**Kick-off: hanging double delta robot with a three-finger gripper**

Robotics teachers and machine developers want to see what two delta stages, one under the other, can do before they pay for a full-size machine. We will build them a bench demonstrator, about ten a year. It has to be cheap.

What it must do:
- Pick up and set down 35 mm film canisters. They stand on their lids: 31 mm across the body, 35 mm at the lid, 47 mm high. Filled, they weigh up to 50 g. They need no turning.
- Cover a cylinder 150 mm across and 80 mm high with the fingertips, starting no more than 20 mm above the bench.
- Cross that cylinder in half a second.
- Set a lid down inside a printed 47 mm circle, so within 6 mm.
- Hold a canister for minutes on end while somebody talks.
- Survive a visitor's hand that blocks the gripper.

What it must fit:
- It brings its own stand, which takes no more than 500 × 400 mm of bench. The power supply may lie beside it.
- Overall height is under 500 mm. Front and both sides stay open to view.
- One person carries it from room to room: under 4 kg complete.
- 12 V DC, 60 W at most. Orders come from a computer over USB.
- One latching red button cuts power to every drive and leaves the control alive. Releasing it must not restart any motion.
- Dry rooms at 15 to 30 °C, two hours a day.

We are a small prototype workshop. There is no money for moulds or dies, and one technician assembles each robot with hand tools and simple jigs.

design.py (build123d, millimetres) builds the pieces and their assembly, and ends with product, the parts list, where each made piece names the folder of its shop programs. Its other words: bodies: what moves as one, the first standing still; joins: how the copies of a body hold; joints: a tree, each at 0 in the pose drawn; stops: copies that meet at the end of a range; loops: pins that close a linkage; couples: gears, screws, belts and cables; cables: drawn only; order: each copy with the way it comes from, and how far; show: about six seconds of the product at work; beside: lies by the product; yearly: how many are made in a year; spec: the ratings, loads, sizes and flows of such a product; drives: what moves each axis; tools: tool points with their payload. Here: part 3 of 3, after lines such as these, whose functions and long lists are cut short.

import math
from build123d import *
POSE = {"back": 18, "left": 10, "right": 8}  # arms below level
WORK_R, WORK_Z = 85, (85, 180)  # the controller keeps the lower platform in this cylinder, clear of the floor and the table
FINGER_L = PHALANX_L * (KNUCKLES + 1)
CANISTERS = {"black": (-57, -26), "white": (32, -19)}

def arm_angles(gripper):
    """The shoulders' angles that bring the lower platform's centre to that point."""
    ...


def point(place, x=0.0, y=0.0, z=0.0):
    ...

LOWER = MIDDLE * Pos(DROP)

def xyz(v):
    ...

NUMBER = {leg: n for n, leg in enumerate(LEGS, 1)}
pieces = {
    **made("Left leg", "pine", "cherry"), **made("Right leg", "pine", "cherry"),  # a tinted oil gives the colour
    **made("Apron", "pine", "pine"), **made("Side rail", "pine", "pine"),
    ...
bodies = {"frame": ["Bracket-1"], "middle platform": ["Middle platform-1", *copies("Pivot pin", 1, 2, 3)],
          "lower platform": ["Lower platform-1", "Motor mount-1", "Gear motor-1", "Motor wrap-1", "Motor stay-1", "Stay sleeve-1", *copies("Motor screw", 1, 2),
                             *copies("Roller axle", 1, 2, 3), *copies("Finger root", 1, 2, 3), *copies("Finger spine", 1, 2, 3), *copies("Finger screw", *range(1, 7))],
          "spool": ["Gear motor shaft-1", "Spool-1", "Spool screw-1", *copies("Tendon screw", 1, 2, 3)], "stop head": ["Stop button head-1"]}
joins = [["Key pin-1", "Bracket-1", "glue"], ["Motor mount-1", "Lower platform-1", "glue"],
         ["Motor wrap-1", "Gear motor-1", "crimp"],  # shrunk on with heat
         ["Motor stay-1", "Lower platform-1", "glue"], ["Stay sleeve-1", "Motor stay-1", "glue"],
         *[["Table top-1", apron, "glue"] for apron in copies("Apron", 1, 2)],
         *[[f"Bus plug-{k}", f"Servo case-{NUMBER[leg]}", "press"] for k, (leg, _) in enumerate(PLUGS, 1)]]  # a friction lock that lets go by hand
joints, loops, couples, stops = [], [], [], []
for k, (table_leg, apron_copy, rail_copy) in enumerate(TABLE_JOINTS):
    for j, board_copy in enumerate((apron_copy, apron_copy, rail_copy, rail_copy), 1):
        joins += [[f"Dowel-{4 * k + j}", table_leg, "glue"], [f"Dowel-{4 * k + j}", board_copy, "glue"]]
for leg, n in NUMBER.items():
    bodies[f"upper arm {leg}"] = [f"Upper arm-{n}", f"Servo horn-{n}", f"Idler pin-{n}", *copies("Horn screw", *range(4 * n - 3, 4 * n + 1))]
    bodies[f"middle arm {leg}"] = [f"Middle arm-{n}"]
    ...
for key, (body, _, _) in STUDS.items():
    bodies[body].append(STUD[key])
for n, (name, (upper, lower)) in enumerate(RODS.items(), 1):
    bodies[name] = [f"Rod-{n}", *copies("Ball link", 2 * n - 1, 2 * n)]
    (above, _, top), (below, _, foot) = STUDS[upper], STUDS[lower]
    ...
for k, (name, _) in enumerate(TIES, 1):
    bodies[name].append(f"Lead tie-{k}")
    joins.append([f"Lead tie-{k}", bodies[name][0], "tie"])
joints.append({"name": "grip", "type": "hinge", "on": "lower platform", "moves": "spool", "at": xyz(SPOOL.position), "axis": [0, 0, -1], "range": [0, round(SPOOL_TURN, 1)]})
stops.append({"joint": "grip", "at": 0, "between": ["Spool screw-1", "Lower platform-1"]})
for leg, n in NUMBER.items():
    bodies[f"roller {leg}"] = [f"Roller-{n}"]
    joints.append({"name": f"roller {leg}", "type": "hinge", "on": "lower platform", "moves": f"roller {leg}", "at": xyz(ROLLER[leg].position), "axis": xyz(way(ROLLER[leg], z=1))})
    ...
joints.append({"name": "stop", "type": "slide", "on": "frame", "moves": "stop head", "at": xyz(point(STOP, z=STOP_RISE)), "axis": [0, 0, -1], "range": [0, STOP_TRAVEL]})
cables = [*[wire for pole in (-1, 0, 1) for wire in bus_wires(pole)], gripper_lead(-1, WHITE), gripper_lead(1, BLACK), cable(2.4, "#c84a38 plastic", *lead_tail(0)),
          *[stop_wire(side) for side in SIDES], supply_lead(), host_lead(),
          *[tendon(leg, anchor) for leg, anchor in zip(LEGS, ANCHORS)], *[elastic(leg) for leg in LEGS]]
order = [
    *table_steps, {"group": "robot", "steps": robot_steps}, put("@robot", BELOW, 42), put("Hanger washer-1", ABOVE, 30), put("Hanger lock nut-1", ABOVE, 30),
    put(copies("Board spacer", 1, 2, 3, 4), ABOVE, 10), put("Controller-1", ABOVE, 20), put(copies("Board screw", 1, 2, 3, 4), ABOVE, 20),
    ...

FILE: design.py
def reach(x, y, z, seconds, **more):
    assert math.hypot(x, y) <= WORK_R and WORK_Z[0] <= z <= WORK_Z[1]
    return {"move": {**{f"shoulder {leg}": round(a - POSE[leg], 2) for leg, a in arm_angles((x, y, z)).items()}, **more}, "seconds": seconds}


def carry(swing, lift, seconds):
    at = CARRY_CENTRE + (Vector(*CANISTERS["black"]) - CARRY_CENTRE).rotate(Axis.Z, swing)
    return {**reach(at.X, at.Y, PICK_Z + lift, seconds, **{"canister.slide": lift, "canister.turn": swing}), "steady": True}


HOVER_Z, PICK_Z, LIFT = 135, 98, 66
GRASP = 48
CARRY_CENTRE, CARRY_SWING = Vector(100, 100), 21
SET_DOWN = CARRY_CENTRE + (Vector(*CANISTERS["black"]) - CARRY_CENTRE).rotate(Axis.Z, CARRY_SWING)
bodies["canister"] = ["Black canister-1", "Grey lid-1"]
joints.append({"name": "canister", "type": "turn-slide", "on": "frame", "moves": "canister", "at": xyz(CARRY_CENTRE), "axis": [0, 0, 1],
               "range": {"slide": [0, LIFT], "turn": [0, CARRY_SWING]}, "loose": True})
show = [reach(*CANISTERS["black"], HOVER_Z, 0.7), reach(*CANISTERS["black"], PICK_Z, 0.5), {"move": {"grip": GRASP}, "seconds": 0.5},
        *[carry(0, LIFT * k / 4, 0.2) for k in range(1, 5)], *[carry(CARRY_SWING * k / 5, LIFT, 0.2) for k in range(1, 6)],
        *[carry(CARRY_SWING, LIFT * k / 4, 0.2) for k in (3, 2, 1, 0)], {"move": {"grip": 0}, "seconds": 0.5},
        reach(SET_DOWN.X, SET_DOWN.Y, HOVER_Z, 0.5), reach(*LOWER.position, 0.7)]

product = {
    "name": "Hanging with three-finger gripper",
    "yearly": 10,
    "pieces": pieces, "bodies": bodies, "joins": joins, "joints": joints, "stops": stops, "loops": loops, "couples": couples, "cables": cables, "order": order, "show": show,
    "drives": [*[{"joint": f"shoulder {leg}", "by": [f"Servo case-{n}", f"Servo horn-{n}"], "rated": 0.3, "peak": 1.5, "speed": 354, "brake": False} for leg, n in NUMBER.items()],
               # its series resistor leaves the motor a third of its 0.22 N m stall
               {"joint": "grip", "by": ["Gear motor-1", "Gear motor shaft-1"], "rated": 0.06, "peak": 0.07, "speed": 150, "brake": False}],
    "tools": [{"on": "Lower platform-1", "at": xyz(point(LOWER, z=-FINGER_L + 5)), "payload_kg": 0.05}],
    "beside": ["White canister-1", "White lid-1", "Power adapter-1"],
    # The mass is an estimate: 400 g for the robot, the rest for its table, controller and canisters
    "spec": {"grams": 3400, "volts": 12, "watts": 60},
}
